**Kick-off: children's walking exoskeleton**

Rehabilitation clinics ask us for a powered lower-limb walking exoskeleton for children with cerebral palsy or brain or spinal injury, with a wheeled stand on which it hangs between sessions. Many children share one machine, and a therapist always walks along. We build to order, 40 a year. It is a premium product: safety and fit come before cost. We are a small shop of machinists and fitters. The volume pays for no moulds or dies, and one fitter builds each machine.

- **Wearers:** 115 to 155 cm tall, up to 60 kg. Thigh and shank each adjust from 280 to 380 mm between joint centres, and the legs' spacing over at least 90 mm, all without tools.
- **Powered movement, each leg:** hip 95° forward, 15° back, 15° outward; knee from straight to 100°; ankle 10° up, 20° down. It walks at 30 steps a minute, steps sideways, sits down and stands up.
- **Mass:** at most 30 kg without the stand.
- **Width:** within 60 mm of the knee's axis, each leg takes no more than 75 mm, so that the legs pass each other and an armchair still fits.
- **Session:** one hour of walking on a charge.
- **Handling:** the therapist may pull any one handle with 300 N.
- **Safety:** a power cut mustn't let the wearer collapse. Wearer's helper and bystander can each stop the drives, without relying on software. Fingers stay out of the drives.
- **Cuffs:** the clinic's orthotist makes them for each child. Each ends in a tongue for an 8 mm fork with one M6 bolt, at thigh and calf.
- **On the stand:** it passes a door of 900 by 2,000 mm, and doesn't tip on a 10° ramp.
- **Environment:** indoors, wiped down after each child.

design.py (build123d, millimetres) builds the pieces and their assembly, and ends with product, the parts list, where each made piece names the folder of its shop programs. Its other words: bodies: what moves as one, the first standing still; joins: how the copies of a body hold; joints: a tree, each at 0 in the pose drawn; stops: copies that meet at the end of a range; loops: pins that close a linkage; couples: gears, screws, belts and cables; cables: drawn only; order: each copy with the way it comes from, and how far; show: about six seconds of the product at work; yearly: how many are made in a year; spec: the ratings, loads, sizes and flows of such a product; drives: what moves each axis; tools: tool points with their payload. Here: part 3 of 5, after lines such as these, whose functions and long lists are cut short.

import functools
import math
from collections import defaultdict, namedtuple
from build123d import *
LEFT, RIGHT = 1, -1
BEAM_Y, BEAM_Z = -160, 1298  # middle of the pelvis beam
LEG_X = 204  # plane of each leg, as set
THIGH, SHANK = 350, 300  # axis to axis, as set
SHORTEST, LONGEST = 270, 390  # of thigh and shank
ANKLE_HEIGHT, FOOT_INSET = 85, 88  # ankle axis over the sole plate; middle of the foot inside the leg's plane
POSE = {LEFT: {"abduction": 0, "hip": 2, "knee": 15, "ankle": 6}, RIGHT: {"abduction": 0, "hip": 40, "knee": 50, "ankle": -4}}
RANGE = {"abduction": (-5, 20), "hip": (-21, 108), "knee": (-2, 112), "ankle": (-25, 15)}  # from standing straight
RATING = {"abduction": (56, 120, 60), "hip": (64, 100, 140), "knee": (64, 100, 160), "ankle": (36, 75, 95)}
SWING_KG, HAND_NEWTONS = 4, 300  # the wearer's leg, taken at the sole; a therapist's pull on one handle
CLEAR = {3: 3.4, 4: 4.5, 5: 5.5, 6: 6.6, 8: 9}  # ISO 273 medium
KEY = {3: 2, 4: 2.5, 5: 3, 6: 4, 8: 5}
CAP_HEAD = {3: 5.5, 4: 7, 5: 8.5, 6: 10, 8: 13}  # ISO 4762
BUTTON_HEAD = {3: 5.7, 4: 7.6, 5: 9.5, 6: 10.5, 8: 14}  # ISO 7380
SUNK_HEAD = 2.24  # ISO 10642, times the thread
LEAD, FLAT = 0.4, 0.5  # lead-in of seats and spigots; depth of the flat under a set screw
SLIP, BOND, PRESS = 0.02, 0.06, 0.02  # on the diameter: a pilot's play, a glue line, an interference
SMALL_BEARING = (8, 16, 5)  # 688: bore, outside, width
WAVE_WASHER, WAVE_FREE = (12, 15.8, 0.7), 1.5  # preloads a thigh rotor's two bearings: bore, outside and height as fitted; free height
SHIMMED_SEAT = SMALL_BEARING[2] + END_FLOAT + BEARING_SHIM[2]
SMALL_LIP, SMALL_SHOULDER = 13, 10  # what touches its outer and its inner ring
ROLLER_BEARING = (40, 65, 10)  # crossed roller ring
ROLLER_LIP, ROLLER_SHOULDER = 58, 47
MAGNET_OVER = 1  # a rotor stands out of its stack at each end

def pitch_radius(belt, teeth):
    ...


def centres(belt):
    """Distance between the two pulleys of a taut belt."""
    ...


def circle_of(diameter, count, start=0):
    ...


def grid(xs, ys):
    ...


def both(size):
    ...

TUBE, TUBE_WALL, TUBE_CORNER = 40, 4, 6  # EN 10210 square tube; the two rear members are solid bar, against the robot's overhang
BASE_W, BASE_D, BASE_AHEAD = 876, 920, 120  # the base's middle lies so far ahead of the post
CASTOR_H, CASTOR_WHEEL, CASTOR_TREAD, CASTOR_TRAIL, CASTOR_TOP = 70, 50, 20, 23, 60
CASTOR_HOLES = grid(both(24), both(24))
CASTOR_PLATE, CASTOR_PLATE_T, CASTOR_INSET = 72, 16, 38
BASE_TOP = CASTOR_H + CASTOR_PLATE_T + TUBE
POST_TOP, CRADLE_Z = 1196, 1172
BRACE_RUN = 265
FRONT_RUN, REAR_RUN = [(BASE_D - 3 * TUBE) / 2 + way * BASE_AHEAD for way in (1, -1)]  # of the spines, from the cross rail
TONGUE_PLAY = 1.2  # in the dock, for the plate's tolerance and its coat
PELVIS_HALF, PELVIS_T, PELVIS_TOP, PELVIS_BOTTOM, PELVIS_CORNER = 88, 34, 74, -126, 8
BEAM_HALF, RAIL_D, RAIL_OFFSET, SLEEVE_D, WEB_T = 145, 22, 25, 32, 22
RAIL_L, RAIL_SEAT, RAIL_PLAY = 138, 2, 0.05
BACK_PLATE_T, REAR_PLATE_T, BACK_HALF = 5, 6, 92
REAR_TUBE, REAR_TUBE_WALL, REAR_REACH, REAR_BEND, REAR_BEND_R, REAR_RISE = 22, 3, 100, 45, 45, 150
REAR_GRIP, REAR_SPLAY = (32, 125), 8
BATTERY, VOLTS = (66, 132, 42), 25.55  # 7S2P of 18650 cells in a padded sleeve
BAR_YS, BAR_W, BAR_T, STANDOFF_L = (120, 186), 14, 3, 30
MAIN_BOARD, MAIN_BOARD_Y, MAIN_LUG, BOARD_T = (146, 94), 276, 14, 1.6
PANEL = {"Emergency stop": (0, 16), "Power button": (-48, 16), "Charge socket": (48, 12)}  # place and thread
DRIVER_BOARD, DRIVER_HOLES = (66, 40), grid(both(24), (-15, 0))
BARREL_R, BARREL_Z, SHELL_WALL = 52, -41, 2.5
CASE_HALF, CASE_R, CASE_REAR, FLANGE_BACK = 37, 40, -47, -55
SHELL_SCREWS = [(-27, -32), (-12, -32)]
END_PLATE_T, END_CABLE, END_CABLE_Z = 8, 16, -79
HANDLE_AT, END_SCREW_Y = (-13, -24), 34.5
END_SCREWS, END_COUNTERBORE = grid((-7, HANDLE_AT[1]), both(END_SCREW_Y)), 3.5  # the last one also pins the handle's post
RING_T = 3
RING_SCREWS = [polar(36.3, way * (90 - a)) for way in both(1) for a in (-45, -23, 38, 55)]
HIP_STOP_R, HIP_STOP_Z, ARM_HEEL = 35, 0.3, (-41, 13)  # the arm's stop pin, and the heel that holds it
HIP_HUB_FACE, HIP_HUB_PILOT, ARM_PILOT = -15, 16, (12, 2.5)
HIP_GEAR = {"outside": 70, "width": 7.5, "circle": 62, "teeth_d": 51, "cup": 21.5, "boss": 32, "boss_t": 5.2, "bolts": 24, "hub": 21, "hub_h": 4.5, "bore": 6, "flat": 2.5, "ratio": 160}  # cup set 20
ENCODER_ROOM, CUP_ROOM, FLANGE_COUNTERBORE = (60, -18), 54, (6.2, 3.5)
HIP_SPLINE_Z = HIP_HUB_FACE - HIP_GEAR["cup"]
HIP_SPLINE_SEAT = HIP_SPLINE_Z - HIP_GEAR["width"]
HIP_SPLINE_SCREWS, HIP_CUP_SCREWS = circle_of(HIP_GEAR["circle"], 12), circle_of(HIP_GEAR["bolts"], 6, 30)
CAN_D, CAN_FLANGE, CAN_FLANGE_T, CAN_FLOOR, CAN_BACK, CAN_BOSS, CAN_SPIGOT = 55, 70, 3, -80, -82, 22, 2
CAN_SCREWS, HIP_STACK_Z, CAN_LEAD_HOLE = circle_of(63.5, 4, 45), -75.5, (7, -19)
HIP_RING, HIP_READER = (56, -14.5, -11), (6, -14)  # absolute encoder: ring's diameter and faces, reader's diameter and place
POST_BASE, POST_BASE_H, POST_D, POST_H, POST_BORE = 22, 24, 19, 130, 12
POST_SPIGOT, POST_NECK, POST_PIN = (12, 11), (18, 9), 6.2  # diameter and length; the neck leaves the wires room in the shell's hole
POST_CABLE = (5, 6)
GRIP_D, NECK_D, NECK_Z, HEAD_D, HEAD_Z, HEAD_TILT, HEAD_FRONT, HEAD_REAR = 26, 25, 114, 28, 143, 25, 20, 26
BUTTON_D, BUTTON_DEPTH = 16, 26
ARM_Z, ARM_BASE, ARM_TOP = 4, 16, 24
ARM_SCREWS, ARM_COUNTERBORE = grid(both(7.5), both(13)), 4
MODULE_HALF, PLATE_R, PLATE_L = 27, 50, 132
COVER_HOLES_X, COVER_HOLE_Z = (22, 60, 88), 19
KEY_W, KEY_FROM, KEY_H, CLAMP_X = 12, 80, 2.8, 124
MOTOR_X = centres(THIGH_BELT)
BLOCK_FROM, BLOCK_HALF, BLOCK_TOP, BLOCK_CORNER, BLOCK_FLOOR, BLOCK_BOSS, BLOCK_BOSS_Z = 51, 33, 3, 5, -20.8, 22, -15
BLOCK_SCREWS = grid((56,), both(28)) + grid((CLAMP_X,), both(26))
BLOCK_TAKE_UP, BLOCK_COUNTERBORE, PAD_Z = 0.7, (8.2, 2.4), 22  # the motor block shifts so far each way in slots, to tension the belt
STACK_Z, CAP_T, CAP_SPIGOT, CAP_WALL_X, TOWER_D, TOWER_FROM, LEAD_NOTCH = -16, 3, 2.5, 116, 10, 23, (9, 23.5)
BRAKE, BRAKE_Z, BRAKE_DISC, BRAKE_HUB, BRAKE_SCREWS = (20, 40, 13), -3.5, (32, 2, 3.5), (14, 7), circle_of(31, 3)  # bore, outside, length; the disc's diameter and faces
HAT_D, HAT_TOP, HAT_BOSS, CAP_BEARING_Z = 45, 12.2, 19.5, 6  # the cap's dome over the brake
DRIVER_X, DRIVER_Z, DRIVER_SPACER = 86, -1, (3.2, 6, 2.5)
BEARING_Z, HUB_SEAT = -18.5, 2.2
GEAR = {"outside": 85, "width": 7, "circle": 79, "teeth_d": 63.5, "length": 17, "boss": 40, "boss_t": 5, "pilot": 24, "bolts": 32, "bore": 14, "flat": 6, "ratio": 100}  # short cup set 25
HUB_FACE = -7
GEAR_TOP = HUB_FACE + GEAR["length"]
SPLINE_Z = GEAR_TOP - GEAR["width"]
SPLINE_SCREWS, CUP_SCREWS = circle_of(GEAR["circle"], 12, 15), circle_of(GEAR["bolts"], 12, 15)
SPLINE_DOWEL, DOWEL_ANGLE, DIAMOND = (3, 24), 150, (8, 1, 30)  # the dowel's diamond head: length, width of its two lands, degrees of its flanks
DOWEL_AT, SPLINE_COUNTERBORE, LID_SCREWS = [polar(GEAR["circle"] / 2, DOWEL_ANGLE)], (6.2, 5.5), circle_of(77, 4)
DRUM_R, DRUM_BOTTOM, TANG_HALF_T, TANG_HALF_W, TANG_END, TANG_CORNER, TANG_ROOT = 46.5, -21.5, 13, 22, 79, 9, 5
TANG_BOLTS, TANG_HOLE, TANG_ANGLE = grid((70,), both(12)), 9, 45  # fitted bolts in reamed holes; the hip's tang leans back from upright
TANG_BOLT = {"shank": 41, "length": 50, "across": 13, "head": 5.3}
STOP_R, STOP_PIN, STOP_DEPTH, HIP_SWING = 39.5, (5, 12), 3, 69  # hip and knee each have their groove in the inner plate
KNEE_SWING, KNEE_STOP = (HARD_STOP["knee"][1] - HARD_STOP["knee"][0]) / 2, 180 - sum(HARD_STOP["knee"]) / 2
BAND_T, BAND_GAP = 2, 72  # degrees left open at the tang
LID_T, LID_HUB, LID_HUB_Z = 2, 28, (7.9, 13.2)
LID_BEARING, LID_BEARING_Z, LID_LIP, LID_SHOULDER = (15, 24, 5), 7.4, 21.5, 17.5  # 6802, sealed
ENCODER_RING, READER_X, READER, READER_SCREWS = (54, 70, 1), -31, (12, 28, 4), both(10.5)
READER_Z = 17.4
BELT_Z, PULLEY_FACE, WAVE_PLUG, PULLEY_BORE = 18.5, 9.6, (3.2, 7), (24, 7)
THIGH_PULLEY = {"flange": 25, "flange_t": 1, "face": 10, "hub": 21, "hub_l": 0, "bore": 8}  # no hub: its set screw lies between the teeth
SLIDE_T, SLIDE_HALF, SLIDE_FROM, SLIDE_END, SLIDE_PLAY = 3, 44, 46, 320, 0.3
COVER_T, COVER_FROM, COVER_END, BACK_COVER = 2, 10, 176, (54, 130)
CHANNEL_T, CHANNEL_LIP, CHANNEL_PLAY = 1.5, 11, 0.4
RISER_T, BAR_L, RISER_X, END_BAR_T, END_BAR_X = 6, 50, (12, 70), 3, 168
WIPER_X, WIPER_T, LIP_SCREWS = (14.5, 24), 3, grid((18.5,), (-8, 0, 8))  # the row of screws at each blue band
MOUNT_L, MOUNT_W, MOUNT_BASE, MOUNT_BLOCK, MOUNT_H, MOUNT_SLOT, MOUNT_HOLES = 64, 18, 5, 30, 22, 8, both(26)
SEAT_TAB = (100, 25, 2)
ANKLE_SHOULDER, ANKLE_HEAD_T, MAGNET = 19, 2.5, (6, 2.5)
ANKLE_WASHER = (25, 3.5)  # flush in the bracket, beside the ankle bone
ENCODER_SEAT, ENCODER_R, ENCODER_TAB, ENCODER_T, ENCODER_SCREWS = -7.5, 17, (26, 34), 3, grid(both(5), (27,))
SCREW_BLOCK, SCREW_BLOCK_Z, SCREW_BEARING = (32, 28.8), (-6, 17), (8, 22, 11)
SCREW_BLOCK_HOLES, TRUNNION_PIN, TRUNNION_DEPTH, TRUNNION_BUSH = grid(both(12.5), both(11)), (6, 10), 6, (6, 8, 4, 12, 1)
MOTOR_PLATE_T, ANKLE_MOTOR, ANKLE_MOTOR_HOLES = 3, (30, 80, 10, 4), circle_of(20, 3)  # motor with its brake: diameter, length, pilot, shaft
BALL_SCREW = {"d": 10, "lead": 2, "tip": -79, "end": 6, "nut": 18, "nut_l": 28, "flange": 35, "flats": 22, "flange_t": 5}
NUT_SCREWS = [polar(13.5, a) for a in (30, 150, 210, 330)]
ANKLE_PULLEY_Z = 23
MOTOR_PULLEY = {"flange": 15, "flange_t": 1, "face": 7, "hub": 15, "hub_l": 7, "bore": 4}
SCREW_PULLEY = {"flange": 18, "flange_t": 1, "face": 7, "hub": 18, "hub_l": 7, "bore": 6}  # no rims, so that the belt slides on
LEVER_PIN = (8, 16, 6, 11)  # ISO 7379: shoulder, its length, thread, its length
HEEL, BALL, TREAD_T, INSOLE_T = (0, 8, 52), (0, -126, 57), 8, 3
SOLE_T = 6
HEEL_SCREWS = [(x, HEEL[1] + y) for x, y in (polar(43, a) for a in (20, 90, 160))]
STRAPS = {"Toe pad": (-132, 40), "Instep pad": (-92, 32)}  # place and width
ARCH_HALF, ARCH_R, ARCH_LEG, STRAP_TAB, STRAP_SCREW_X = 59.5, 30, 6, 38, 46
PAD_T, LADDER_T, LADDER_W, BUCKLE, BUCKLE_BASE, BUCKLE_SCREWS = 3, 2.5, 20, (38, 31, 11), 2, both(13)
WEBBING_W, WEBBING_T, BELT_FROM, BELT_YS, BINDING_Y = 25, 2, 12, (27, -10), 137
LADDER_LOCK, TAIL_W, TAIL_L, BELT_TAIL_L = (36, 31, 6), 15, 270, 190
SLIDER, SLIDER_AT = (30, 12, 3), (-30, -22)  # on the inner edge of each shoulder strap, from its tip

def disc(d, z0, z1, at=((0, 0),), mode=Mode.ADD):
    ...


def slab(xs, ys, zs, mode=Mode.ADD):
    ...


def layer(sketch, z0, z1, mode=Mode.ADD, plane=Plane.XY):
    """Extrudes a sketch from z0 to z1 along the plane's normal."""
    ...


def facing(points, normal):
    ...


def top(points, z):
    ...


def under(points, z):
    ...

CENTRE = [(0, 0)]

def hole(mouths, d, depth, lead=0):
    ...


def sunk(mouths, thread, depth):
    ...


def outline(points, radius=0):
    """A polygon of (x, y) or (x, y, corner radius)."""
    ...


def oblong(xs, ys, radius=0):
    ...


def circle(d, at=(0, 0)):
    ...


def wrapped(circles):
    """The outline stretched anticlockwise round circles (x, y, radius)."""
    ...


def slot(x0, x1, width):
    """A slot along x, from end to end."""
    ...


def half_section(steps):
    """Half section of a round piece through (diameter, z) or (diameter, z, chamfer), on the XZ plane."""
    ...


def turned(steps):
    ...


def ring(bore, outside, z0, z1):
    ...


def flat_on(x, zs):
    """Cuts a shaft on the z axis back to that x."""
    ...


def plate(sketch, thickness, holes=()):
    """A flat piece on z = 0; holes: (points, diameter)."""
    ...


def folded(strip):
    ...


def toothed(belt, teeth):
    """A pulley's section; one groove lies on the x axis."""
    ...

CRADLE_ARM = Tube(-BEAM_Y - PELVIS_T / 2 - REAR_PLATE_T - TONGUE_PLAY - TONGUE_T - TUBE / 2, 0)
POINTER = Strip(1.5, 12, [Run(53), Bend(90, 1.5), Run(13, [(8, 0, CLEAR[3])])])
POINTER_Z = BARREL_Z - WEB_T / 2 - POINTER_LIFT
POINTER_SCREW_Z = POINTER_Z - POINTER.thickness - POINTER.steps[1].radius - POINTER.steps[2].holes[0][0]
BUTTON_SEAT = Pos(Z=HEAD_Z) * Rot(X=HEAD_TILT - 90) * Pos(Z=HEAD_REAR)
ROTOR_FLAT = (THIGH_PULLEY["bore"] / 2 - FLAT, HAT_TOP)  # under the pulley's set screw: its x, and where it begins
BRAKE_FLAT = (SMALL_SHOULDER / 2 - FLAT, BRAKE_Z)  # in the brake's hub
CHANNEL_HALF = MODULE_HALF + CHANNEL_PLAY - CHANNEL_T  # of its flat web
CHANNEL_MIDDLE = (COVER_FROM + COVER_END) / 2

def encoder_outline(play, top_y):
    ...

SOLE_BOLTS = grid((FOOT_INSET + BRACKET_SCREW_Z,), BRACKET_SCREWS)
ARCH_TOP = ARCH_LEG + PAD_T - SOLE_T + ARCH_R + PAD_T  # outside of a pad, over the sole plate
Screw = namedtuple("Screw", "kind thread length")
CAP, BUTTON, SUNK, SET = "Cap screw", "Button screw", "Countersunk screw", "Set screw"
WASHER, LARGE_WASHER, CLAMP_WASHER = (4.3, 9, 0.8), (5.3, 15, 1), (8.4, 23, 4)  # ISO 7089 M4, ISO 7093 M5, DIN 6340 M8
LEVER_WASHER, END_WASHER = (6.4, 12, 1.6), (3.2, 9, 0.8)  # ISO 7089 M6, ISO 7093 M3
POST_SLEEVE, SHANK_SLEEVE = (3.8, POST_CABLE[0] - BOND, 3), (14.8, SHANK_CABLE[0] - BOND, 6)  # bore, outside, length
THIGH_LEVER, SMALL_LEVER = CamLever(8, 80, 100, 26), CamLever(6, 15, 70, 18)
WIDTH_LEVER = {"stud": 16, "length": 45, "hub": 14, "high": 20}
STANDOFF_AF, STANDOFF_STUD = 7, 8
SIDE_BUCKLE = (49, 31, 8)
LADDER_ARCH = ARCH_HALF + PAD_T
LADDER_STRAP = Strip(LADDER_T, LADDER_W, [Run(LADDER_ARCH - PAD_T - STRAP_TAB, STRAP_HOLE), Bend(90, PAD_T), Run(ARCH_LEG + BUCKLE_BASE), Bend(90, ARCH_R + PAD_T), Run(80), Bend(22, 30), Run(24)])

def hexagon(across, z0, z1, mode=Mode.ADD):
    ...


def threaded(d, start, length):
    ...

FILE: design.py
@functools.cache
def make_screw(kind, d, length):
    """Hexagon socket screws; a countersunk one's length includes its head."""
    high = {CAP: d, BUTTON: 0.55 * d}.get(kind, 0)
    with BuildPart() as screw:
        if kind == CAP:
            revolve(half_section([*threaded(d, 0, length), (CAP_HEAD[d], 0), (CAP_HEAD[d], high, d / 10), (0, high)]), Axis.Z)
        elif kind == SUNK:
            revolve(half_section([*threaded(d, (1 - SUNK_HEAD) * d / 2, length), (SUNK_HEAD * d, 0), (0, 0)]), Axis.Z)
        elif kind == SET:
            revolve(half_section([*threaded(d, 0, length), (0, 0)]), Axis.Z)
        else:
            r = BUTTON_HEAD[d] / 2
            with BuildSketch(Plane.XZ):
                with BuildLine():
                    Polyline((0.42 * d, high), (0, high), (0, -length), (0.4 * d, -length), (d / 2, d / 10 - length), (d / 2, 0), (r, 0), (r, high / 7))
                    RadiusArc((r, high / 7), (0.42 * d, high), -1.1 * d)
                make_face()
            revolve(axis=Axis.Z)
        hexagon(KEY[d] * {CAP: 1.2, SET: 0.75}.get(kind, 1), high - 0.4 * d, high, Mode.SUBTRACT)
    return screw.part


def make_washer(size):
    return ring(size[0], size[1], 0, size[2])


def make_dowel(d, length):
    return turned([(0, 0), (d, 0, 0.5), (d, length, 0.5), (0, length)])


def make_spline_dowel():
    """A diamond pin: its head bears along y, and leaves its hole free along x."""
    (d, length), (head_l, land, flank) = SPLINE_DOWEL, DIAMOND
    head, neck, slope = d - SLIP, length - head_l, math.tan(math.radians(flank))
    ridge = (land + slope * math.sqrt(head**2 - land**2)) / 2
    relief = circle(2 * d) - outline([(ridge, 0), (0, ridge / slope), (-ridge, 0), (0, -ridge / slope)])
    with BuildPart() as pin:
        revolve(half_section([(0, 0), (d, 0, 0.5), (d, neck), (head, neck), (head, length, 0.5), (0, length)]), Axis.Z)
        layer(relief, neck, length, Mode.SUBTRACT)
    return pin.part


def make_nut(d, across, high, collar=0):
    with BuildPart() as nut:
        hexagon(across, 0, high)
        if collar:
            disc(across - 1, high, high + collar)
        hole(under(CENTRE, 0), d, high + collar)
    return nut.part


def make_standoff():
    with BuildPart() as standoff:
        hexagon(STANDOFF_AF, 0, STANDOFF_L)
        disc(4, -STANDOFF_STUD, 0)
        hole(top(CENTRE, STANDOFF_L), 4, 10)
    return standoff.part


def make_lever_pin():
    d, length, thread, thread_l = LEVER_PIN
    with BuildPart() as pin:
        revolve(half_section([*threaded(thread, -length, length + thread_l), (d - SLIP, -length), (d - SLIP, 0), (13, 0), (13, 5.5, 0.5), (0, 5.5)]), Axis.Z)
        hexagon(4, 2.5, 5.5, Mode.SUBTRACT)
    return pin.part


def make_tang_bolt():
    shank, length = TANG_BOLT["shank"], TANG_BOLT["length"]
    with BuildPart() as bolt:
        revolve(half_section([*threaded(8, -shank, length), (TANG_HOLE, -shank, 0.3), (TANG_HOLE, 0), (0, 0)]), Axis.Z)
        hexagon(TANG_BOLT["across"], 0, TANG_BOLT["head"])
    return bolt.part


def make_ankle_washer():
    outside, thickness = ANKLE_WASHER
    return turned([(SUNK_HEAD * 8 - 2 * thickness, -thickness), (outside, -thickness), (outside, 0, LEAD), (SUNK_HEAD * 8, 0)])


def make_wave_washer():
    return make_washer(WAVE_WASHER)


def make_brake():
    """Coil, springs, armature and end plate; the disc turns between the last two."""
    (bore, outside, length), (disc_d, low, high) = BRAKE, BRAKE_DISC
    with BuildPart() as brake:
        add(ring(bore, outside, 0, length))
        disc(disc_d + 1, low - 0.1, high + 0.1, mode=Mode.SUBTRACT)
        hole(top(BRAKE_SCREWS, length), 3, 5)
    return brake.part


def make_brake_disc():
    bore = SMALL_SHOULDER + SLIP
    with BuildPart() as rotor:
        disc(BRAKE_HUB[0], 0, BRAKE_HUB[1])
        disc(*BRAKE_DISC)
        hole(under(CENTRE, 0), bore, BRAKE_HUB[1])
        slab((BRAKE_FLAT[0] + SLIP, bore / 2 + 0.5), both(bore / 3), (0, BRAKE_HUB[1]))
    return rotor.part


def make_cam_lever(lever):
    """The handle lies along x."""
    r, seat = lever.cam / 2, lever.cam / 5
    z = seat + r
    with BuildPart() as cam:
        revolve(half_section([*threaded(lever.thread, 0, lever.stud), (0.85 * lever.cam, 0), (0.85 * lever.cam, seat + 1), (0, seat + 1)]), Axis.Z)
        layer(wrapped([(0, z, r), (0.45 * lever.length, z + 0.55 * r, 0.3 * r)]), *both(0.38 * lever.cam), plane=Plane.XZ)
        layer(wrapped([(0.4 * lever.length, z + 0.55 * r, 0.27 * r), (lever.length - 0.2 * r, z - 0.35 * r, 0.2 * r)]), *both(0.33 * lever.cam), plane=Plane.XZ)
        layer(circle(0.8 * r, (0, z)), *both(0.42 * lever.cam), plane=Plane.XZ)
    return cam.part


def make_width_lever():
    hub, high, length = WIDTH_LEVER["hub"], WIDTH_LEVER["high"], WIDTH_LEVER["length"]
    with BuildPart() as lever:
        revolve(half_section([*threaded(6, 0, WIDTH_LEVER["stud"]), (10, 0), (10, 4), (hub, 4), (hub - 2, high, 1), (0, high)]), Axis.Z)
        layer(wrapped([(0, 0.7 * high, 3.5), (length - 3, high + 7, 3)]), *both(0.3 * hub), plane=Plane.XZ)
    return lever.part


def make_bearing_ring(size, outer, flange=None):
    """A ball bearing's ring, with the seals on the outer one."""
    bore, outside, width = size
    track, ball, middle = bore + 0.325 * (outside - bore) + (0.1 if outer else 0), (outside - bore) / 10, width / 2
    race = [(track, middle + ball), (track + 2 * ball, middle), (track, middle - ball)]
    if not outer:
        return turned([(track, 0), (bore, 0), (bore, width), (track, width), *race])
    rim = [(outside, width - flange[1]), (flange[0], width - flange[1]), (flange[0], width)] if flange else [(outside, width, 0.2)]
    lip = outside - 0.45 * (outside - bore)
    return turned([(track, 0.3), (lip, 0.3), (lip, 0), (outside, 0, 0.2), *rim, (lip, width), (lip, width - 0.3), (track, width - 0.3), *race])


def make_roller_ring(outer):
    bore, outside, width = ROLLER_BEARING
    track, roller, middle = 52 + (0.5 if outer else -0.5), 2.7, width / 2
    face = outside if outer else bore
    return turned([(track, 0), (face, 0, 0.5), (face, width, 0.5), (track, width), (track, middle + roller), (track + 2 * roller, middle), (track, middle - roller)])


def make_stator(motor):
    coil, bore, low, high = motor.outside - 2 * motor.rim, motor.gap_d + 2.6, -motor.winding, motor.stack + motor.winding
    with BuildPart() as stator:
        revolve(half_section([(motor.gap_d, 0), (bore, 0), (bore, low, 1), (coil, low, 1), (coil, 0), (motor.outside, 0), (motor.outside, motor.stack), (coil, motor.stack),
                         (coil, high, 1), (bore, high, 1), (bore, motor.stack), (motor.gap_d, motor.stack)]), Axis.Z)
        with Locations((0, 0, low), (0, 0, high)):  # between the coils
            with PolarLocations((coil + bore) / 4, 18):
                Box(coil - bore, 0.9, 1.5 * motor.winding, mode=Mode.SUBTRACT)
    return stator.part


def make_rotor(motor):
    with BuildPart() as rotor:
        add(ring(motor.bore, motor.gap_d - 1.2, -MAGNET_OVER, motor.stack + MAGNET_OVER))
        with PolarLocations(motor.gap_d / 2, 20):  # between the magnets
            Box(4, 0.5, 4 * motor.stack, mode=Mode.SUBTRACT)
    return rotor.part


def make_circular_spline(gear, *holes):
    with BuildPart() as spline:
        revolve(half_section([(gear["teeth_d"] + 0.1, 0), (gear["outside"] - SLIP, 0, LEAD), (gear["outside"] - SLIP, gear["width"], LEAD), (gear["teeth_d"] + 0.1, gear["width"])]), Axis.Z)
        for points, d in holes:
            hole(top(points, gear["width"]), d, gear["width"])
    return spline.part


def make_flexspline(gear, length, pilot, screws, thread):
    """The boss lies on z = 0, and the cup opens upward."""
    d, wall = gear["teeth_d"] - 0.3, 0.7
    with BuildPart() as cup:
        revolve(half_section([(pilot, 0), (gear["boss"], 0), (gear["boss"], 0.4), (d, 0.4, 1.5), (d, length), (d - 2 * wall, length), (d - 2 * wall, 0.4 + wall, 1.2),
                         (gear["boss"], 0.4 + wall), (gear["boss"], gear["boss_t"]), (pilot, gear["boss_t"])]), Axis.Z)
        hole(under(screws, 0), CLEAR[thread], gear["boss_t"])
    return cup.part


def make_wave_generator(gear, plug, race):
    """plug, race: from and to along z, of the hub and of its thin bearing."""
    d, hub = gear["teeth_d"] - 2.1, gear.get("hub", LID_HUB + 2)
    track = (0.8 * d, 0.9 * d)
    with BuildPart() as wave:
        revolve(half_section([(gear["bore"], plug[0]), (hub, plug[0]), (hub + 0.2, race[0]), (d, race[0], LEAD), (d, race[1], LEAD), (track[1], race[1]), (track[1], race[1] - 2),
                         (track[0], race[1] - 2), (track[0], race[1]), (hub + 0.2, race[1]), (hub, plug[1]), (gear["bore"], plug[1])]), Axis.Z)
        if "flat" in gear:
            slab((gear["flat"], gear["bore"] / 2 + 1), both(gear["bore"] / 2), plug)
    return wave.part


def make_pulley(belt, teeth, size, hub_up):
    """The belt's middle lies on z = 0; the set screw lies along x."""
    face, rim, way = size["face"] / 2, size["face"] / 2 + size["flange_t"], 1 if hub_up else -1
    with BuildPart() as pulley:
        layer(toothed(belt, teeth), -face, face)
        disc(size["flange"], face, rim)
        disc(size["flange"], -face, -rim)
        if size["hub_l"]:
            disc(size["hub"], way * rim, way * (rim + size["hub_l"]))
        hole(top(CENTRE, rim + size["hub_l"]), size["bore"], 2 * (rim + size["hub_l"]))
        hole([set_screw_mouth(size, hub_up, size["hub"] / 2)], 3, size["hub"] / 2)
    return pulley.part


def set_screw_mouth(size, hub_up, x):
    z = size["hub_l"] and (1 if hub_up else -1) * (size["face"] / 2 + size["flange_t"] + size["hub_l"] / 2)
    return facing([(x, 0, z)], (1, 0, 0))[0]


def make_belt(belt):
    """Round the large pulley at the origin and the small one on x."""
    def loop(grow):
        return wrapped([(0, 0, pitch_radius(belt, belt.big) + grow), (centres(belt), 0, pitch_radius(belt, belt.small) + grow)])

    with BuildPart() as band:
        layer(loop(belt.back), *both(belt.width / 2))
        layer(loop(-belt.land), *both(belt.width / 2), Mode.SUBTRACT)
    return band.part


READER_HOLES = grid((READER_X + 2,), READER_SCREWS)


def make_joint_reader():
    with BuildPart() as reader:
        layer(Pos(READER_X) * oblong(both(READER[0] / 2), both(READER[1] / 2), 2), READER_Z - READER[2], READER_Z)
        sunk(under(READER_HOLES, READER_Z - READER[2]), 3, READER[2])
    return reader.part


def make_ankle_encoder():
    with BuildPart() as encoder:
        layer(encoder_outline(0, ENCODER_TAB[1]), 0, ENCODER_T)
        sunk(top(ENCODER_SCREWS, ENCODER_T), 3, ENCODER_T)
    return encoder.part


SCREW_SHOULDER = SCREW_BLOCK_Z[1] - SCREW_BEARING[2]
ANKLE_BELT_Z = ANKLE_PULLEY_Z + SCREW_PULLEY["flange_t"] + SCREW_PULLEY["face"] / 2
DRIVE_TOP = 2 * ANKLE_BELT_Z - ANKLE_PULLEY_Z + SCREW_PULLEY["hub_l"]


def make_ball_screw():
    d, journal, end = BALL_SCREW["d"], SCREW_BEARING[0], BALL_SCREW["end"]
    with BuildPart() as screw:
        revolve(half_section([(0, BALL_SCREW["tip"]), (d, BALL_SCREW["tip"], 1), (d, SCREW_SHOULDER), (journal, SCREW_SHOULDER), (journal, ANKLE_PULLEY_Z, LEAD), (end, ANKLE_PULLEY_Z),
                         (end, DRIVE_TOP, LEAD), (0, DRIVE_TOP)]), Axis.Z)
        flat_on(end / 2 - FLAT, (DRIVE_TOP - SCREW_PULLEY["hub_l"], DRIVE_TOP))
    return screw.part


def make_ball_nut():
    with BuildPart() as nut:
        disc(BALL_SCREW["flange"], 0, BALL_SCREW["flange_t"])
        slab(both(BALL_SCREW["flange"]), both(BALL_SCREW["flats"] / 2), (0, BALL_SCREW["flange_t"]), Mode.INTERSECT)
        disc(BALL_SCREW["nut"], 0, BALL_SCREW["nut_l"])
        hole(under(CENTRE, 0), BALL_SCREW["d"] + 0.1, BALL_SCREW["nut_l"])
        hole(under(NUT_SCREWS, 0), CLEAR[4], BALL_SCREW["flange_t"])
    return nut.part


def make_ankle_motor():
    """Its front face lies on z = 0."""
    d, length, pilot, shaft = ANKLE_MOTOR
    with BuildPart() as motor:
        revolve(half_section([(0, -length), (d, -length, 1), (d, 0, LEAD), (pilot, 0), (pilot, 1.5), (shaft + 0.1, 1.5), (shaft + 0.1, -6), (0, -6)]), Axis.Z)
        hole(top(ANKLE_MOTOR_HOLES, 0), 3, 5)
    return motor.part


def make_ankle_motor_shaft():
    d, end = ANKLE_MOTOR[3], DRIVE_TOP - SCREW_BLOCK_Z[1]
    with BuildPart() as shaft:
        revolve(half_section([(0, -5.8), (d, -5.8), (d, end, LEAD), (0, end)]), Axis.Z)
        flat_on(d / 2 - FLAT, (end - MOTOR_PULLEY["hub_l"], end))
    return shaft.part


def make_trunnion_bush():
    bore, outside, length, flange, flange_t = TRUNNION_BUSH
    return turned([(bore + BOND, flange_t - length), (outside, flange_t - length, 0.3), (outside, 0), (flange, 0), (flange, flange_t), (bore + BOND, flange_t)])


def make_cable_bush(d, length):
    return turned([(d - 1.2, -length), (d - BOND, -length, 0.3), (d - BOND, 0), (d + 2, 0), (d + 2, 0.8), (d - 1.2, 0.8, 0.3)])


def make_grip(bore, outside, length):
    return turned([(bore, 0), (outside, 0, 2), (outside, length, 2), (bore, length)])


def make_rear_grip():
    outside, length = REAR_GRIP
    with BuildPart() as grip:
        revolve(half_section([(REAR_TUBE, 5 - length), (outside, 5 - length, 3), (outside, 5, 5), (0, 5), (0, 0), (REAR_TUBE, 0)]), Axis.Z)
        with Locations(*[(0, 0, -z) for z in range(20, length - 10, 22)]):  # finger grooves
            Torus(outside / 2 + 2.5, 4, mode=Mode.SUBTRACT)
    return grip.part


def make_button(d, deep, head):
    """A panel part; head: its outline over the panel, as (diameter, z)."""
    return turned([(0, -deep), (d - 2, -deep), (d - 2, -12), (d, -12), (d, 0), *head, (0, head[-1][1])])


def make_push_button():
    return make_button(BUTTON_D, BUTTON_DEPTH, [(18, 0), (18, 2, 0.5), (13, 2), (13, 3, 0.4)])


def make_emergency_stop():
    return make_button(PANEL["Emergency stop"][1], 28, [(22, 0), (22, 9), (14, 9), (14, 15), (30, 17), (30, 27, 3)])


def make_charge_socket():
    return make_button(PANEL["Charge socket"][1], 18, [(14, 0), (14, 2, 0.4), (6, 2), (6, -8)])


def make_battery():
    with BuildPart() as battery:
        layer(oblong(both(BATTERY[0] / 2), both(BATTERY[1] / 2), 6), 0, BATTERY[2])
        fillet(battery.edges().group_by(Axis.Z)[-1], 4)
    return battery.part


def make_tube_plug():
    bore = TUBE / 2 - TUBE_WALL
    with BuildPart() as plug:
        layer(oblong(both(TUBE / 2), both(TUBE / 2), TUBE_CORNER), 0, 5)
        fillet(plug.edges().group_by(Axis.Z)[-1], 2)
        slab(both(bore - 1.5), both(bore - 1.5), (-12, 0))
        for z in (-4, -8, -12):
            layer(oblong(both(bore + 2 * PRESS), both(bore + 2 * PRESS), TUBE_CORNER - TUBE_WALL), z, z + 1)
        slab(both(bore - 3), both(bore - 3), (-12, 0), Mode.SUBTRACT)
    return plug.part


CASTOR_SHEET, CASTOR_RACE, CASTOR_HUB, CASTOR_AXLE = 2, (40, 8), 25, 6
AXLE_AT = (-CASTOR_TRAIL, CASTOR_WHEEL / 2 - CASTOR_H)


def make_castor_top():
    crown = -CASTOR_SHEET - CASTOR_RACE[1]
    with BuildPart() as castor:
        add(Pos(Z=-CASTOR_SHEET) * plate(oblong(both(CASTOR_TOP / 2), both(CASTOR_TOP / 2), 5), CASTOR_SHEET, [(CASTOR_HOLES, 6.2)]))
        revolve(half_section([(0, crown), (CASTOR_RACE[0], crown), (CASTOR_RACE[0] - 3, crown + 4), (CASTOR_RACE[0] - 11, -CASTOR_SHEET), (0, -CASTOR_SHEET)]), Axis.Z)
    return castor.part


def make_castor_fork():
    """The wheel trails at -x, under the brake's pedal."""
    crown, half, race = -CASTOR_SHEET - CASTOR_RACE[1], CASTOR_HUB / 2, CASTOR_RACE[0] / 2
    with BuildPart() as fork:
        layer(wrapped([(race - 2, crown - 2, 2), (-race - 13, crown - 4, 4), (*AXLE_AT, 8)]), *both(half + CASTOR_SHEET), plane=Plane.XZ)
        slab(both(CASTOR_H), both(half), (-CASTOR_H, crown - CASTOR_SHEET), Mode.SUBTRACT)
        layer(wrapped([(-race - 10, crown - 2.5, 1.3), (-CASTOR_H, crown - 9, 1.3)]), *both(half - 3), plane=Plane.XZ)
        for side in both(1):
            plane = Plane((AXLE_AT[0], 0, AXLE_AT[1]), (1, 0, 0), (0, side, 0))
            layer(circle(CASTOR_AXLE), 0, half, plane=plane)
            layer(outline(circle_of(11.5, 6)), half + CASTOR_SHEET, half + CASTOR_SHEET + 4, plane=plane)
    return fork.part


def make_castor_wheel():
    half, hub, bore = CASTOR_TREAD / 2, CASTOR_HUB / 2 - 0.2, CASTOR_AXLE + 0.2
    side = [(bore, hub), (15, hub), (15, half / 2), (33, half / 2), (36, half), (CASTOR_WHEEL, half, 3)]
    return turned(side + [(d, -z, *edge) for d, z, *edge in side[::-1]])

def make_ratchet_buckle():
    """The ladder strap runs through it along x."""
    length, width, high = BUCKLE
    with BuildPart() as buckle:
        layer(outline([(-length / 2, 0), (length / 2, 0), (length / 2, high - 4, 2), (4, high, 3), (-length / 2, high - 2, 2)]), *both(width / 2), plane=Plane.XZ)
        slab(both(length), both(LADDER_W / 2 + 0.3), (BUCKLE_BASE, high), Mode.SUBTRACT)
        layer(wrapped([(-3, high - 2.5, 3), (length / 2 + 8, high + 3, 1.2)]), *both(LADDER_W / 2 + 1), plane=Plane.XZ)  # lever
        layer(wrapped([(-length / 2 - 3, high, 1.2), (-11, high - 3.5, 2.5)]), *both(LADDER_W / 2 + 1), plane=Plane.XZ)  # pawl
        hole(under(grid((0,), BUCKLE_SCREWS), 0), 3, 6)
    return buckle.part


def make_side_buckle():
    length, width, high = SIDE_BUCKLE
    with BuildPart() as buckle:
        layer(oblong(both(length / 2), both(width / 2), 3), 0, high)
        disc(17, 0, high, grid((-6,), both(width / 2 + 5)), Mode.SUBTRACT)
        for x in both(length / 2 - 5):
            slab((x - 1.75, x + 1.75), both(WEBBING_W / 2 + 0.5), (0, high), Mode.SUBTRACT)
        slab((6, 6.6), both(width), (high - 1, high), Mode.SUBTRACT)
    return buckle.part


def make_ladder_lock():
    length, width, high = LADDER_LOCK
    with BuildPart() as lock:
        layer(oblong(both(length / 2), both(width / 2), 4), 0, high)
        for x in (-9, 0, 9):
            slab((x - 2.75, x + 2.75), both(WEBBING_W / 2), (0, high), Mode.SUBTRACT)
    return lock.part


def make_strap_slider():
    length, width, high = SLIDER
    with BuildPart() as slider:
        layer(oblong(both(length / 2), both(width / 2), 2), 0, high)
        layer(slot(*both(WEBBING_W / 2), high), 0, high, Mode.SUBTRACT)
    return slider.part


def make_ladder_strap():
    return folded(LADDER_STRAP)


def make_magnet():
    return turned([(0, 0), (MAGNET[0], 0, 0.2), (*MAGNET, 0.2), (0, MAGNET[1])])


def make_hip_encoder_ring():
    return ring(ROLLER_SHOULDER + BOND, *HIP_RING)


def make_hip_encoder_reader():
    """A probe that stands in the case's wall, 0.5 off the ring."""
    length = CASE_R - HIP_RING[0] / 2 - 0.5
    return turned([(0, -length), (HIP_READER[0], -length, 0.3), (HIP_READER[0], 0), (0, 0)])


# ================================================================ assembly
PLACES, BODIES, JOINS, SCREWS, BUSHES = defaultdict(list), defaultdict(list, frame=[]), [], set(), set()
JOINTS, COUPLES, LOOPS, STOPS, DRIVES, TOOLS, LOADS, CABLES = [], [], [], [], [], [], [], []
HERE, OVER = Location(), Rot(Y=180)
X, Y, Z = Vector(1, 0, 0), Vector(0, 1, 0), Vector(0, 0, 1)
SIDES = {LEFT: "left", RIGHT: "right"}


def listed(vector):
    return [round(v, 5) + 0 for v in vector]


def point(frame, *at):
    return listed((frame * Pos(*at)).position)


def heading(frame, way):
    return listed((frame * Pos(way)).position - frame.position)


def frame_at(origin, x_dir, z_dir):
    return Location(Plane(origin, x_dir, z_dir))


def handed(points, side):
    return [(side * x, *rest) for x, *rest in points]


def placed(name, piece):
    return [at * piece for at in PLACES[name]]


def join(how, a, *others):
    JOINS.extend([a, b, how] for b in others)


class Kit:
    """Pieces that are put together aside. Places, and the ways that pieces come from, are given in the kit's frame."""

    def __init__(self, name, frame, body):
        self.name, self.frame, self.body, self.steps = name, frame, body, []

    def place(self, piece, at=HERE, body=None):
        PLACES[piece].append(self.frame * at)
        copy = f"{piece}-{len(PLACES[piece])}"
        BODIES[body or self.body].append(copy)
        return copy

    def step(self, copies, way=Z, travel=60):
        """way: a direction, or how a band gets there."""
        how = {"in_place": way} if isinstance(way, str) else {"from": heading(self.frame, way), "travel": travel}
        self.steps.append({"put": copies, **(how if self.steps else {})})
        return copies

    def put(self, piece, at=HERE, way=Z, travel=60, body=None):
        return self.step([self.place(piece, at, body)], way, travel)[0]

    def each(self, piece, places, travel=20, body=None):
        """Equal pieces, each along its own z axis."""
        ways = defaultdict(list)
        for at in places:
            ways[tuple(heading(at, Z))].append(self.place(piece, at, body))
        return [copy for way, copies in ways.items() for copy in self.step(copies, Vector(way), travel)]

    def screws(self, kind, thread, length, mouths, body=None, travel=0):
        SCREWS.add(Screw(kind, thread, length))
        return self.each(f"{kind} M{thread}x{length}", mouths, travel or length + 1, body)

    def bearing(self, name, at, way, outer, inner, travel=30):
        return self.step([self.place(f"{name} outer ring", at, outer), self.place(f"{name} inner ring", at, inner)], way, travel)

    def take(self, kit, way=Z, travel=80):
        self.steps.append({"group": kit.name, "steps": kit.steps})
        self.steps.append({"put": ["@" + kit.name], "from": heading(self.frame, way), "travel": travel})

    def aside(self, name, at=HERE, body=None):
        return Kit(f"{self.name} {name}", self.frame * at, body or self.body)


def hinge(name, on, frame, way=Z, **more):
    """A joint bears the name of the body that it moves, unless that is given."""
    JOINTS.append({"name": name, "type": "hinge", "on": on, "moves": name, "at": point(frame), "axis": heading(frame, way), **more})


def axis(side, joint, on, moves, frame, way, motor):
    name, (rated, peak, speed) = f"{SIDES[side]} {joint}", RATING[joint]
    hinge(name, on, frame, way, moves=moves, range=[limit - POSE[side][joint] for limit in RANGE[joint]])
    DRIVES.append({"joint": name, "by": motor, "rated": rated, "peak": peak, "speed": speed, "brake": joint != "abduction"})
    return name


def setting(name, on, moves, frame, way, limits, clamp, stops):
    hinge(name, on, frame, way, type="slide", moves=moves, range=limits, holds_by=clamp)
    STOPS.extend({"joint": name, "at": at, "between": pair} for at, pair in zip(limits, stops))


def cable(d, *legs, finish="black rubber"):
    """legs: (body, frame, points)."""
    CABLES.append({"d": d, "finish": finish, "through": [[body, point(frame, *at)] for body, frame, points in legs for at in points]})


PELVIS = Pos(0, BEAM_Y, BEAM_Z) * Rot(X=90)
PACK = PELVIS * Pos(Z=PELVIS_T / 2) * OVER
REAR_FACE = -PELVIS_T / 2 - REAR_PLATE_T
FRONT_FACE = PELVIS_T / 2 + BACK_PLATE_T


def build_stand(stand):
    z, end, side = BASE_TOP - TUBE / 2, (BASE_D - TUBE) / 2, (BASE_W - TUBE) / 2
    front = stand.put("Front rail", Pos(0, -end - BASE_AHEAD, z) * Rot(Z=180))
    spines, cross = [], None
    for way, piece, run in zip(both(1), ("Spine rail", "Rear spine"), (FRONT_RUN, REAR_RUN)):
        spines.append(stand.put(piece, Pos(0, way * (TUBE + run) / 2, z) * Rot(Z=90)))
        cross = cross or stand.put("Cross rail", Pos(Z=z))
    rear = stand.put("Rear rail", Pos(0, end - BASE_AHEAD, z))
    sides = [stand.put("Side rail", Pos(way * side, -BASE_AHEAD, z) * Rot(Z=-90 * way), way * X) for way in both(1)]
    post = stand.put("Stand post", Pos(Z=(BASE_TOP + POST_TOP) / 2) * Rot(Y=90))
    brace = stand.put("Brace", Pos(0, -(TUBE + BRACE_RUN) / 2, BASE_TOP + BRACE_RUN / 2) * frame_at((0, 0, 0), Y + Z, X) * Pos(Y=-TUBE / 2), Z - Y)
    arm = stand.put("Cradle arm", Pos(0, -(TUBE + CRADLE_ARM.length) / 2, CRADLE_Z) * Rot(Z=90), -Y)
    tongue = stand.put("Cradle tongue", PELVIS * Pos(Z=REAR_FACE - TONGUE_PLAY) * OVER, -Y)
    for rail in sides:
        join("weld", rail, front, rear, cross)
    join("weld", spines[0], front, cross, brace)
    join("weld", spines[1], rear, cross)
    join("weld", post, cross, brace, arm)
    join("weld", arm, tongue)
    corners = [Pos(x, y - BASE_AHEAD, CASTOR_H) for x, y in grid(both(BASE_W / 2 - CASTOR_INSET), both(BASE_D / 2 - CASTOR_INSET))]
    for at in corners:
        join("weld", stand.put("Castor plate", at, -Z), sides[at.position.X > 0], (front, rear)[at.position.Y > 0])
    for at in corners:
        swivel = at * Rot(Z=90)
        stand.step([stand.place("Castor top", at), stand.place("Castor fork", swivel), stand.place("Castor wheel", swivel * Pos(AXLE_AT[0], 0, AXLE_AT[1]) * Rot(X=90))], -Z)
    stand.screws(BUTTON, 6, 12, [at * mouth for at in corners for mouth in under(CASTOR_HOLES, -CASTOR_SHEET)], travel=CASTOR_H)
    join("press", post, stand.put("Tube plug", Pos(Z=POST_TOP)))


def press_on(kit, shaft, z, way, outer, name="Small bearing"):
    """A ball bearing is pressed onto its shaft by the inner ring, before it slides into its seat."""
    join("press", shaft, kit.bearing(name, Pos(Z=z), way, outer, kit.body, 40)[1])


def line_hole(kit, piece, d, length, mouth):
    """A nylon bush where cables pass a wall."""
    BUSHES.add((d, length))
    join("glue", piece, *kit.each(f"Cable bush {d}x{length}", mouth, length + 2))


def build_hip_unit(side):
    """The abduction drive in its housing, with the width rails, the handle and the arm."""
    hand, name = SIDES[side].title(), SIDES[side]
    housing, arm, rotor = f"{name} hip housing", f"{name} hip arm", f"{name} abduction rotor"
    unit = Kit(f"{name} hip unit", Pos(side * LEG_X, BEAM_Y + BARREL_Z, BEAM_Z) * Rot(X=90), housing)
    swing, width = Rot(Z=side * POSE[side]["abduction"]), ROLLER_BEARING[2]
    case = unit.put(f"{hand} hip case")
    unit.put("Hip circular spline", Pos(Z=HIP_SPLINE_SEAT), -Z)

    motor = unit.aside("motor")
    motor.put("Motor flange")
    spindle = motor.aside("rotor", body=rotor)
    shaft = spindle.put("Hip rotor shaft")
    magnets = spindle.put("Hip rotor", Pos(Z=HIP_STACK_Z))
    press_on(spindle, shaft, FLANGE_BACK, Z, housing)
    press_on(spindle, shaft, CAN_FLOOR - SMALL_BEARING[2], -Z, housing)
    motor.take(spindle, -Z)
    wave = motor.put("Hip wave generator", Pos(Z=HIP_SPLINE_SEAT), body=rotor)
    motor.put("End washer", Pos(Z=HIP_SPLINE_Z), body=rotor)
    motor.screws(CAP, 3, 8, top(CENTRE, HIP_SPLINE_Z + END_WASHER[2]), rotor)
    unit.take(motor, -Z)
    unit.screws(CAP, 3, 20, under(HIP_SPLINE_SCREWS, FLANGE_BACK + FLANGE_COUNTERBORE[1]))
    can = unit.aside("can", Rot(Z=90 - 90 * side))
    cup = can.put("Motor can")
    line_hole(can, cup, CAN_LEAD_HOLE[0], CAN_FLOOR - CAN_BACK, under([(CAN_LEAD_HOLE[1], 0)], CAN_BACK))
    can.put("Bearing shim", Pos(Z=CAN_FLOOR - SHIMMED_SEAT))
    stator = can.put("Hip stator", Pos(Z=HIP_STACK_Z))
    unit.take(can, -Z)
    unit.screws(CAP, 3, 8, under(CAN_SCREWS, FLANGE_BACK - CAN_FLANGE_T))
    join("glue", shaft, magnets)
    join("glue", cup, stator)

    output = unit.aside("output", swing, arm)
    hub = output.put("Hip hub")
    join("glue", hub, output.put("Hip encoder ring"))
    flexspline = output.put("Hip flexspline", Pos(Z=HIP_HUB_FACE) * OVER, -Z)
    output.screws(CAP, 6, 12, under(HIP_CUP_SCREWS, HIP_HUB_FACE - HIP_GEAR["boss_t"]))
    output.bearing("Roller bearing", Pos(Z=-width), Z, housing, arm)
    unit.take(output)
    unit.put("Clamp ring", Rot(Z=90 - 90 * side))
    unit.screws(SUNK, 3, 8, top(handed(RING_SCREWS, side), RING_T))
    join("glue", case, unit.put("Hip encoder reader", facing([(0, -CASE_R, HIP_READER[1])], -Y)[0], -Y))

    end = unit.aside("end", frame_at((-side * CASE_HALF, 0, 0), Z, side * X))
    end_plate = end.put("End plate")
    line_hole(end, end_plate, END_CABLE, END_PLATE_T, under([(END_CABLE_Z, 0)], -END_PLATE_T))
    rail_frames = [Pos(BARREL_Z, -side * y, RAIL_SEAT - END_PLATE_T - RAIL_L) * Rot(Z=180) for y in both(RAIL_OFFSET)]
    rails = [end.put("Width rail", at, -Z) for at in rail_frames]
    end.screws(SUNK, 8, 25, top(grid((BARREL_Z,), both(RAIL_OFFSET)), 0))
    unit.take(end, -side * X)
    end_seats = facing([(-side * (CASE_HALF + END_PLATE_T - END_COUNTERBORE), y, z) for z, y in END_SCREWS], -side * X)
    unit.screws(BUTTON, 6, 12, end_seats[:-1])
    inside, reach = CASE_HALF + END_PLATE_T, POINTER.steps[0].length + POINTER.steps[1].radius + POINTER.thickness
    unit.put("Width pointer", frame_at((-side * (inside + reach), 0, POINTER_Z), side * X, -Z), -side * X)
    unit.screws(BUTTON, 3, 8, facing([(-side * (inside + POINTER.thickness), 0, POINTER_SCREW_Z)], -side * X))
    unit.put(f"{hand} hip shell", way=side * X, travel=90)
    unit.screws(BUTTON, 3, 8, facing([(side * x, -CASE_R - RING_T, z) for x, z in SHELL_SCREWS], -Y))

    upright = frame_at((side * HANDLE_AT[0], CASE_R, HANDLE_AT[1]), X, Y)
    handle = unit.aside("handle", upright)
    post = handle.put("Handle post")
    join("glue", post, *handle.each("Cable sleeve 5x3", facing([(0, POST_NECK[0] / 2 - POST_SLEEVE[2], POST_CABLE[1])], Y)))
    unit.take(handle, Y)
    unit.screws(BUTTON, 6, 30, end_seats[-1:])
    join("glue", post, unit.put("Handle grip", upright * Pos(Z=POST_BASE_H), Y, POST_H))
    head = unit.put("Handle head", upright, Y)
    button = unit.each("Start button" if side == LEFT else "Stop button", [upright * BUTTON_SEAT], 40)
    join("glue", head, post, *button)  # the buttons are bedded in silicone, which lets them be pulled for service
    LOADS.append({"on": post, "newtons": HAND_NEWTONS, "way": listed(Y), "at": point(handle.frame, 0, 0, (POST_BASE_H + NECK_Z) / 2)})
    fork = unit.aside("arm", swing, arm)
    join("press", fork.put("Hip arm"), fork.put("Stop pin", Pos(0, -HIP_STOP_R, HIP_STOP_Z), -Z))
    unit.take(fork)
    unit.screws(CAP, 6, 25, [swing * at for at in top(ARM_SCREWS, ARM_BASE - ARM_COUNTERBORE)], arm)

    joint = axis(side, "abduction", housing, arm, unit.frame, side * Z, [stator, magnets])
    hinge(rotor, housing, unit.frame, side * Z)
    COUPLES.append({"follows": rotor, "drive": joint, "ratio": -HIP_GEAR["ratio"], "between": [wave, flexspline], "unit": True})
    return unit, end_plate, rails, [end.frame * at for at in rail_frames], swing


def driver_frame(way):
    """A driver board on the motor block's flank at that y."""
    return frame_at((DRIVER_X, way * (BLOCK_HALF + DRIVER_SPACER[2]), DRIVER_Z), -way * X, way * Y)


def build_module(side, joint, frame, body, drum_frame, drum_body, pin_angle, boards):
    """A hip or knee module, without the screws through its side plates."""
    name = f"{SIDES[side]} {joint}"
    module, fast, rotor = Kit(f"{name} module", frame, body), f"{name} input", f"{name} rotor"
    turn = frame.inverse() * drum_frame
    inner_plate = module.put("Inner plate")

    output = module.aside("drum", turn, drum_body)
    drum = output.put("Drum")
    pin = output.put("Stop pin", Pos(*polar(STOP_R, pin_angle), DRUM_BOTTOM - STOP_DEPTH), -Z)
    band = output.put("Blue band", Rot(Z=BAND_GAP / 2) * frame_at((DRUM_R + BOND + BAND_T, 0, 0), Y, -X))
    output.bearing("Roller bearing", Pos(Z=BEARING_Z), Z, drum_body, body, 50)
    output.put("Fixed hub", turn.inverse(), body=body)
    output.put("Bearing shim", Pos(Z=HUB_FACE + 2 - SHIMMED_SEAT), body=body)
    # The drum's bore centres the circular spline, and its twelve screws carry the torque. The dowel only clocks it, with its lands across the radius.
    join("press", drum, output.put("Spline dowel", Pos(*DOWEL_AT[0], GEAR_TOP - SPLINE_DOWEL[1]) * Rot(Z=DOWEL_ANGLE), travel=30))
    output.put("Gear spacer")
    spline = output.put("Circular spline", Pos(Z=SPLINE_Z))
    output.screws(CAP, 3, 25, under(SPLINE_SCREWS, DRUM_BOTTOM + SPLINE_COUNTERBORE[1]))
    module.take(output)
    module.put("Flexspline", Pos(Z=HUB_FACE))
    module.screws(CAP, 4, 25, top(CUP_SCREWS, HUB_FACE + GEAR["boss_t"]))
    join("press", drum, pin)  # the hard stop: 3 degrees beyond each end of the range, 6 beyond the hip's flexion
    join("glue", drum, band)

    spindle = module.aside("input", body=fast)
    lid = spindle.put("Gear lid", turn, body=drum_body)
    join("glue", lid, spindle.put("Encoder ring", Pos(Z=GEAR_TOP + LID_T), body=drum_body))
    shaft = spindle.put("Input shaft")
    press_on(spindle, shaft, LID_BEARING_Z, -Z, drum_body, "Lid bearing")
    wave = spindle.put("Wave generator", way=-Z)
    press_on(spindle, shaft, HUB_FACE + 2 - SMALL_BEARING[2], -Z, body)
    module.take(spindle)
    module.screws(SUNK, 3, 6, [turn * at for at in top(LID_SCREWS, GEAR_TOP + LID_T)], drum_body)
    join("glue", shaft, wave)

    motor, at = module.aside("motor"), Pos(X=MOTOR_X)
    block = motor.put("Motor block")
    motor.put("Wave washer", at * Pos(Z=BLOCK_BOSS_Z - SMALL_BEARING[2] - WAVE_WASHER[2]))
    stator = motor.put("Thigh stator", at * Pos(Z=STACK_Z))
    armature = motor.aside("rotor", at, rotor)
    axle = armature.put("Rotor shaft", Rot(Z=90))
    magnets = armature.put("Thigh rotor", Pos(Z=STACK_Z), -Z)
    press_on(armature, axle, BLOCK_BOSS_Z - SMALL_BEARING[2], -Z, body)
    armature.step([armature.place("Brake", Pos(Z=BRAKE_Z), body), armature.place("Brake disc", Pos(Z=BRAKE_Z) * Rot(Z=90))])
    press_on(armature, axle, CAP_BEARING_Z, Z, body)
    motor.take(armature)
    motor.put("Motor cap")
    motor.screws(SUNK, 3, 6, [at * mouth for mouth in top(BRAKE_SCREWS, HAT_TOP)])
    pulley = motor.put("Thigh pulley", at * Pos(Z=BELT_Z) * Rot(Z=90), body=rotor)
    motor.screws(SET, 3, 4, [at * Pos(Z=BELT_Z) * Rot(Z=90) * set_screw_mouth(THIGH_PULLEY, False, ROTOR_FLAT[0] + 4)], rotor)
    for way in boards:
        motor.each("Insulating spacer", [driver_frame(way) * seat for seat in top(DRIVER_HOLES, -DRIVER_SPACER[2])])
        motor.put("Driver board", driver_frame(way), way * Y)
        motor.screws(BUTTON, 3, 8, [driver_frame(way) * mouth for mouth in top(DRIVER_HOLES, BOARD_T)])
    module.take(motor)
    belt = module.put("Thigh belt", Pos(Z=BELT_Z), "wound")  # endless: slid on slack, then drawn taut with the motor block in its slots
    join("glue", block, stator)
    join("glue", axle, magnets)

    lid_side = module.aside("outer side")
    outer_plate = lid_side.put("Outer plate")
    lid_side.put("Encoder reader", way=-Z)
    lid_side.screws(SUNK, 3, 8, under(READER_HOLES, READER_Z - READER[2]))
    module.take(lid_side)

    way, links = (-side, (drum_body, body)) if joint == "hip" else (side, (body, drum_body))
    axis(side, joint, *links, frame, way * Z, [stator, magnets])
    hinge(fast, body, frame, side * Z)
    hinge(rotor, body, frame * at, side * Z)
    COUPLES.append({"follows": fast, "drive": name, "ratio": GEAR["ratio"] + 1, "between": [wave, spline], "unit": True})
    COUPLES.append({"follows": rotor, "drive": fast, "between": [pulley, shaft], "belt": belt})
    return module, inner_plate, outer_plate


def flank(way, lift=0):
    """The module's narrow face at that y: x as the module's, z outward."""
    return frame_at((0, way * (PLATE_R + lift), 0), X, way * Y)


def cover_screws(kit, way, lift, length, xs, kind=BUTTON):
    kit.screws(kind, 3, length, [flank(way, lift) * at for at in top(grid(xs, both(COVER_HOLE_Z)), 0)])


def build_thigh(side, frame, hip_drum, knee_drum):
    name, back = SIDES[side], side
    upper, lower, knee_at = f"{name} upper thigh", f"{name} lower thigh", Pos(X=THIGH) * Rot(Z=180)
    face, slide_face = MODULE_HALF, MODULE_HALF + SLIDE_T

    hip, hip_inner, hip_outer = build_module(side, "hip", frame, upper, hip_drum, f"{name} hip arm", 0, [back])
    hip.screws(BUTTON, 4, 35, top(BLOCK_SCREWS, face - BLOCK_COUNTERBORE[1]))
    hip.screws(BUTTON, 4, 12, under(BLOCK_SCREWS, BLOCK_COUNTERBORE[1] - face))
    hip.put("Back cover", flank(back), back * Y)
    inward = flank(back, COVER_T) * Pos(X=COVER_HOLES_X[1]) * Rot(Z=90 * back)
    tab = hip.put("Seat tab", inward, back * Y)
    join("sew", tab, hip.put("Side buckle", inward * Pos(SEAT_TAB[0] - MODULE_HALF + SIDE_BUCKLE[0] / 2 - 12, 0, SEAT_TAB[2]), back * Y))
    cover_screws(hip, back, COVER_T + SEAT_TAB[2], 10, COVER_HOLES_X[1:2])
    cover_screws(hip, back, COVER_T, 8, COVER_HOLES_X[2:])

    knee, *_ = build_module(side, "knee", frame * knee_at, lower, knee_drum, f"{name} upper shank", side * KNEE_STOP, both(1))
    inner_slide = knee.put("Thigh slide", Pos(Z=-face) * Rot(X=180), -Z)
    knee.put("Cuff mount", frame_at((CLAMP_X, 0, -slide_face), Y, -Z), -Z)
    knee.screws(BUTTON, 4, 16, under(BLOCK_SCREWS[:2], -slide_face))
    knee.screws(BUTTON, 4, 20, under(BLOCK_SCREWS[2:], -slide_face - MOUNT_BASE))
    lower_front = knee.aside("front cover", flank(back))
    lower_front.put("Lower cover")
    lower_front.put("Band wiper", Pos(Z=-WIPER_T), -Z)
    lower_front.screws(BUTTON, 3, 5, top(LIP_SCREWS, COVER_T))
    knee.take(lower_front, back * Y)
    cover_screws(knee, back, COVER_T, 8, COVER_HOLES_X[::2])
    knee.put("Back cover", flank(-back), -back * Y)
    cover_screws(knee, -back, COVER_T, 8, COVER_HOLES_X[1:])

    thigh = Kit(f"{name} thigh", frame, upper)
    thigh.take(knee)
    thigh.take(hip)
    outer_slide = thigh.put("Thigh slide", knee_at * Pos(Z=face), body=lower)
    thigh.screws(BUTTON, 4, 40, [knee_at * at for at in top(BLOCK_SCREWS, slide_face)], lower)
    washers = thigh.each("Clamp washer", top([(CLAMP_X, 0)], slide_face) + under([(CLAMP_X, 0)], -slide_face))
    thigh.put("Thigh lever", Pos(CLAMP_X, 0, slide_face + CLAMP_WASHER[2]) * Rot(Z=180), travel=THIGH_LEVER.stud + 5)
    thigh.each("Lock nut M8", under([(CLAMP_X, 0)], -slide_face - CLAMP_WASHER[2]))
    thigh.put("Cover riser", flank(-back), -back * Y)
    cover_screws(thigh, -back, RISER_T, 10, COVER_HOLES_X[1:2], SUNK)
    front = thigh.aside("front cover")
    front.put("Upper cover", frame_at((CHANNEL_MIDDLE, -back * (PLATE_R + RISER_T + CHANNEL_T - CHANNEL_LIP), -back * (CHANNEL_HALF + 2 * CHANNEL_T)), -back * Y, back * Z))
    front.put("Cover end bar", flank(-back, RISER_T - END_BAR_T) * Pos(X=END_BAR_X), back * Y)
    cover_screws(front, -back, RISER_T + CHANNEL_T, 5, [END_BAR_X])
    thigh.take(front, -back * Y)
    cover_screws(thigh, -back, RISER_T + CHANNEL_T, 14, COVER_HOLES_X[:1])
    thigh.screws(BUTTON, 3, 6, [flank(-back, RISER_T + CHANNEL_T) * at for at in top(LIP_SCREWS, 0)])
    setting(f"{name} thigh length", upper, lower, frame, X, [SHORTEST - THIGH, LONGEST - THIGH], [washers[0], outer_slide], [[outer_slide, hip_outer], [inner_slide, hip_inner]])
    return thigh


def build_foot(side, frame):
    name = SIDES[side]
    foot = Kit(f"{name} foot", frame * frame_at((0, -ANKLE_HEIGHT, -FOOT_INSET), side * Z, Y), f"{name} foot")

    def flat(top_z, thickness):
        return Pos(Z=top_z - thickness) if side == LEFT else Pos(Z=top_z) * OVER

    sole = foot.put("Sole plate", flat(0, SOLE_T))
    join("glue", sole, foot.put("Tread", flat(-SOLE_T, TREAD_T), -Z))
    foot.put("Heel cup")
    foot.screws(BUTTON, 4, 8, top(HEEL_SCREWS, INSOLE_T))
    join("glue", sole, foot.put("Insole"))
    for pad, (y, _) in STRAPS.items():
        strap = foot.aside(pad.lower(), Pos(Y=y))
        strap.put(pad, Pos(-STRAP_TAB, 0, -SOLE_T - PAD_T) * Rot(Z=180))
        strap.put("Ratchet buckle", Pos(Z=ARCH_TOP))
        strap.screws(BUTTON, 3, 8, under(grid((0,), BUCKLE_SCREWS), ARCH_TOP - PAD_T))
        foot.take(strap, -X, 2 * LADDER_ARCH + 20)
        foot.put("Ladder strap", Pos(STRAP_TAB, y, -SOLE_T - LADDER_T), "threaded")
        seats = [under([(way * STRAP_SCREW_X, y)], -SOLE_T - thickness)[0] for way, thickness in ((-1, PAD_T), (1, LADDER_T))]
        foot.each("Washer M4", seats)
        foot.screws(BUTTON, 4, 8, [at * Pos(Z=WASHER[2]) for at in seats])
    foot.put(f"{name.title()} foot bracket", foot.frame.inverse() * frame, travel=ANKLE_HEIGHT)
    foot.screws(BUTTON, 5, 14, under(handed(SOLE_BOLTS, side), -SOLE_T))
    TOOLS.append({"on": sole, "at": point(foot.frame, 0, BALL[1] / 2, 0), "payload_kg": SWING_KG})
    return foot
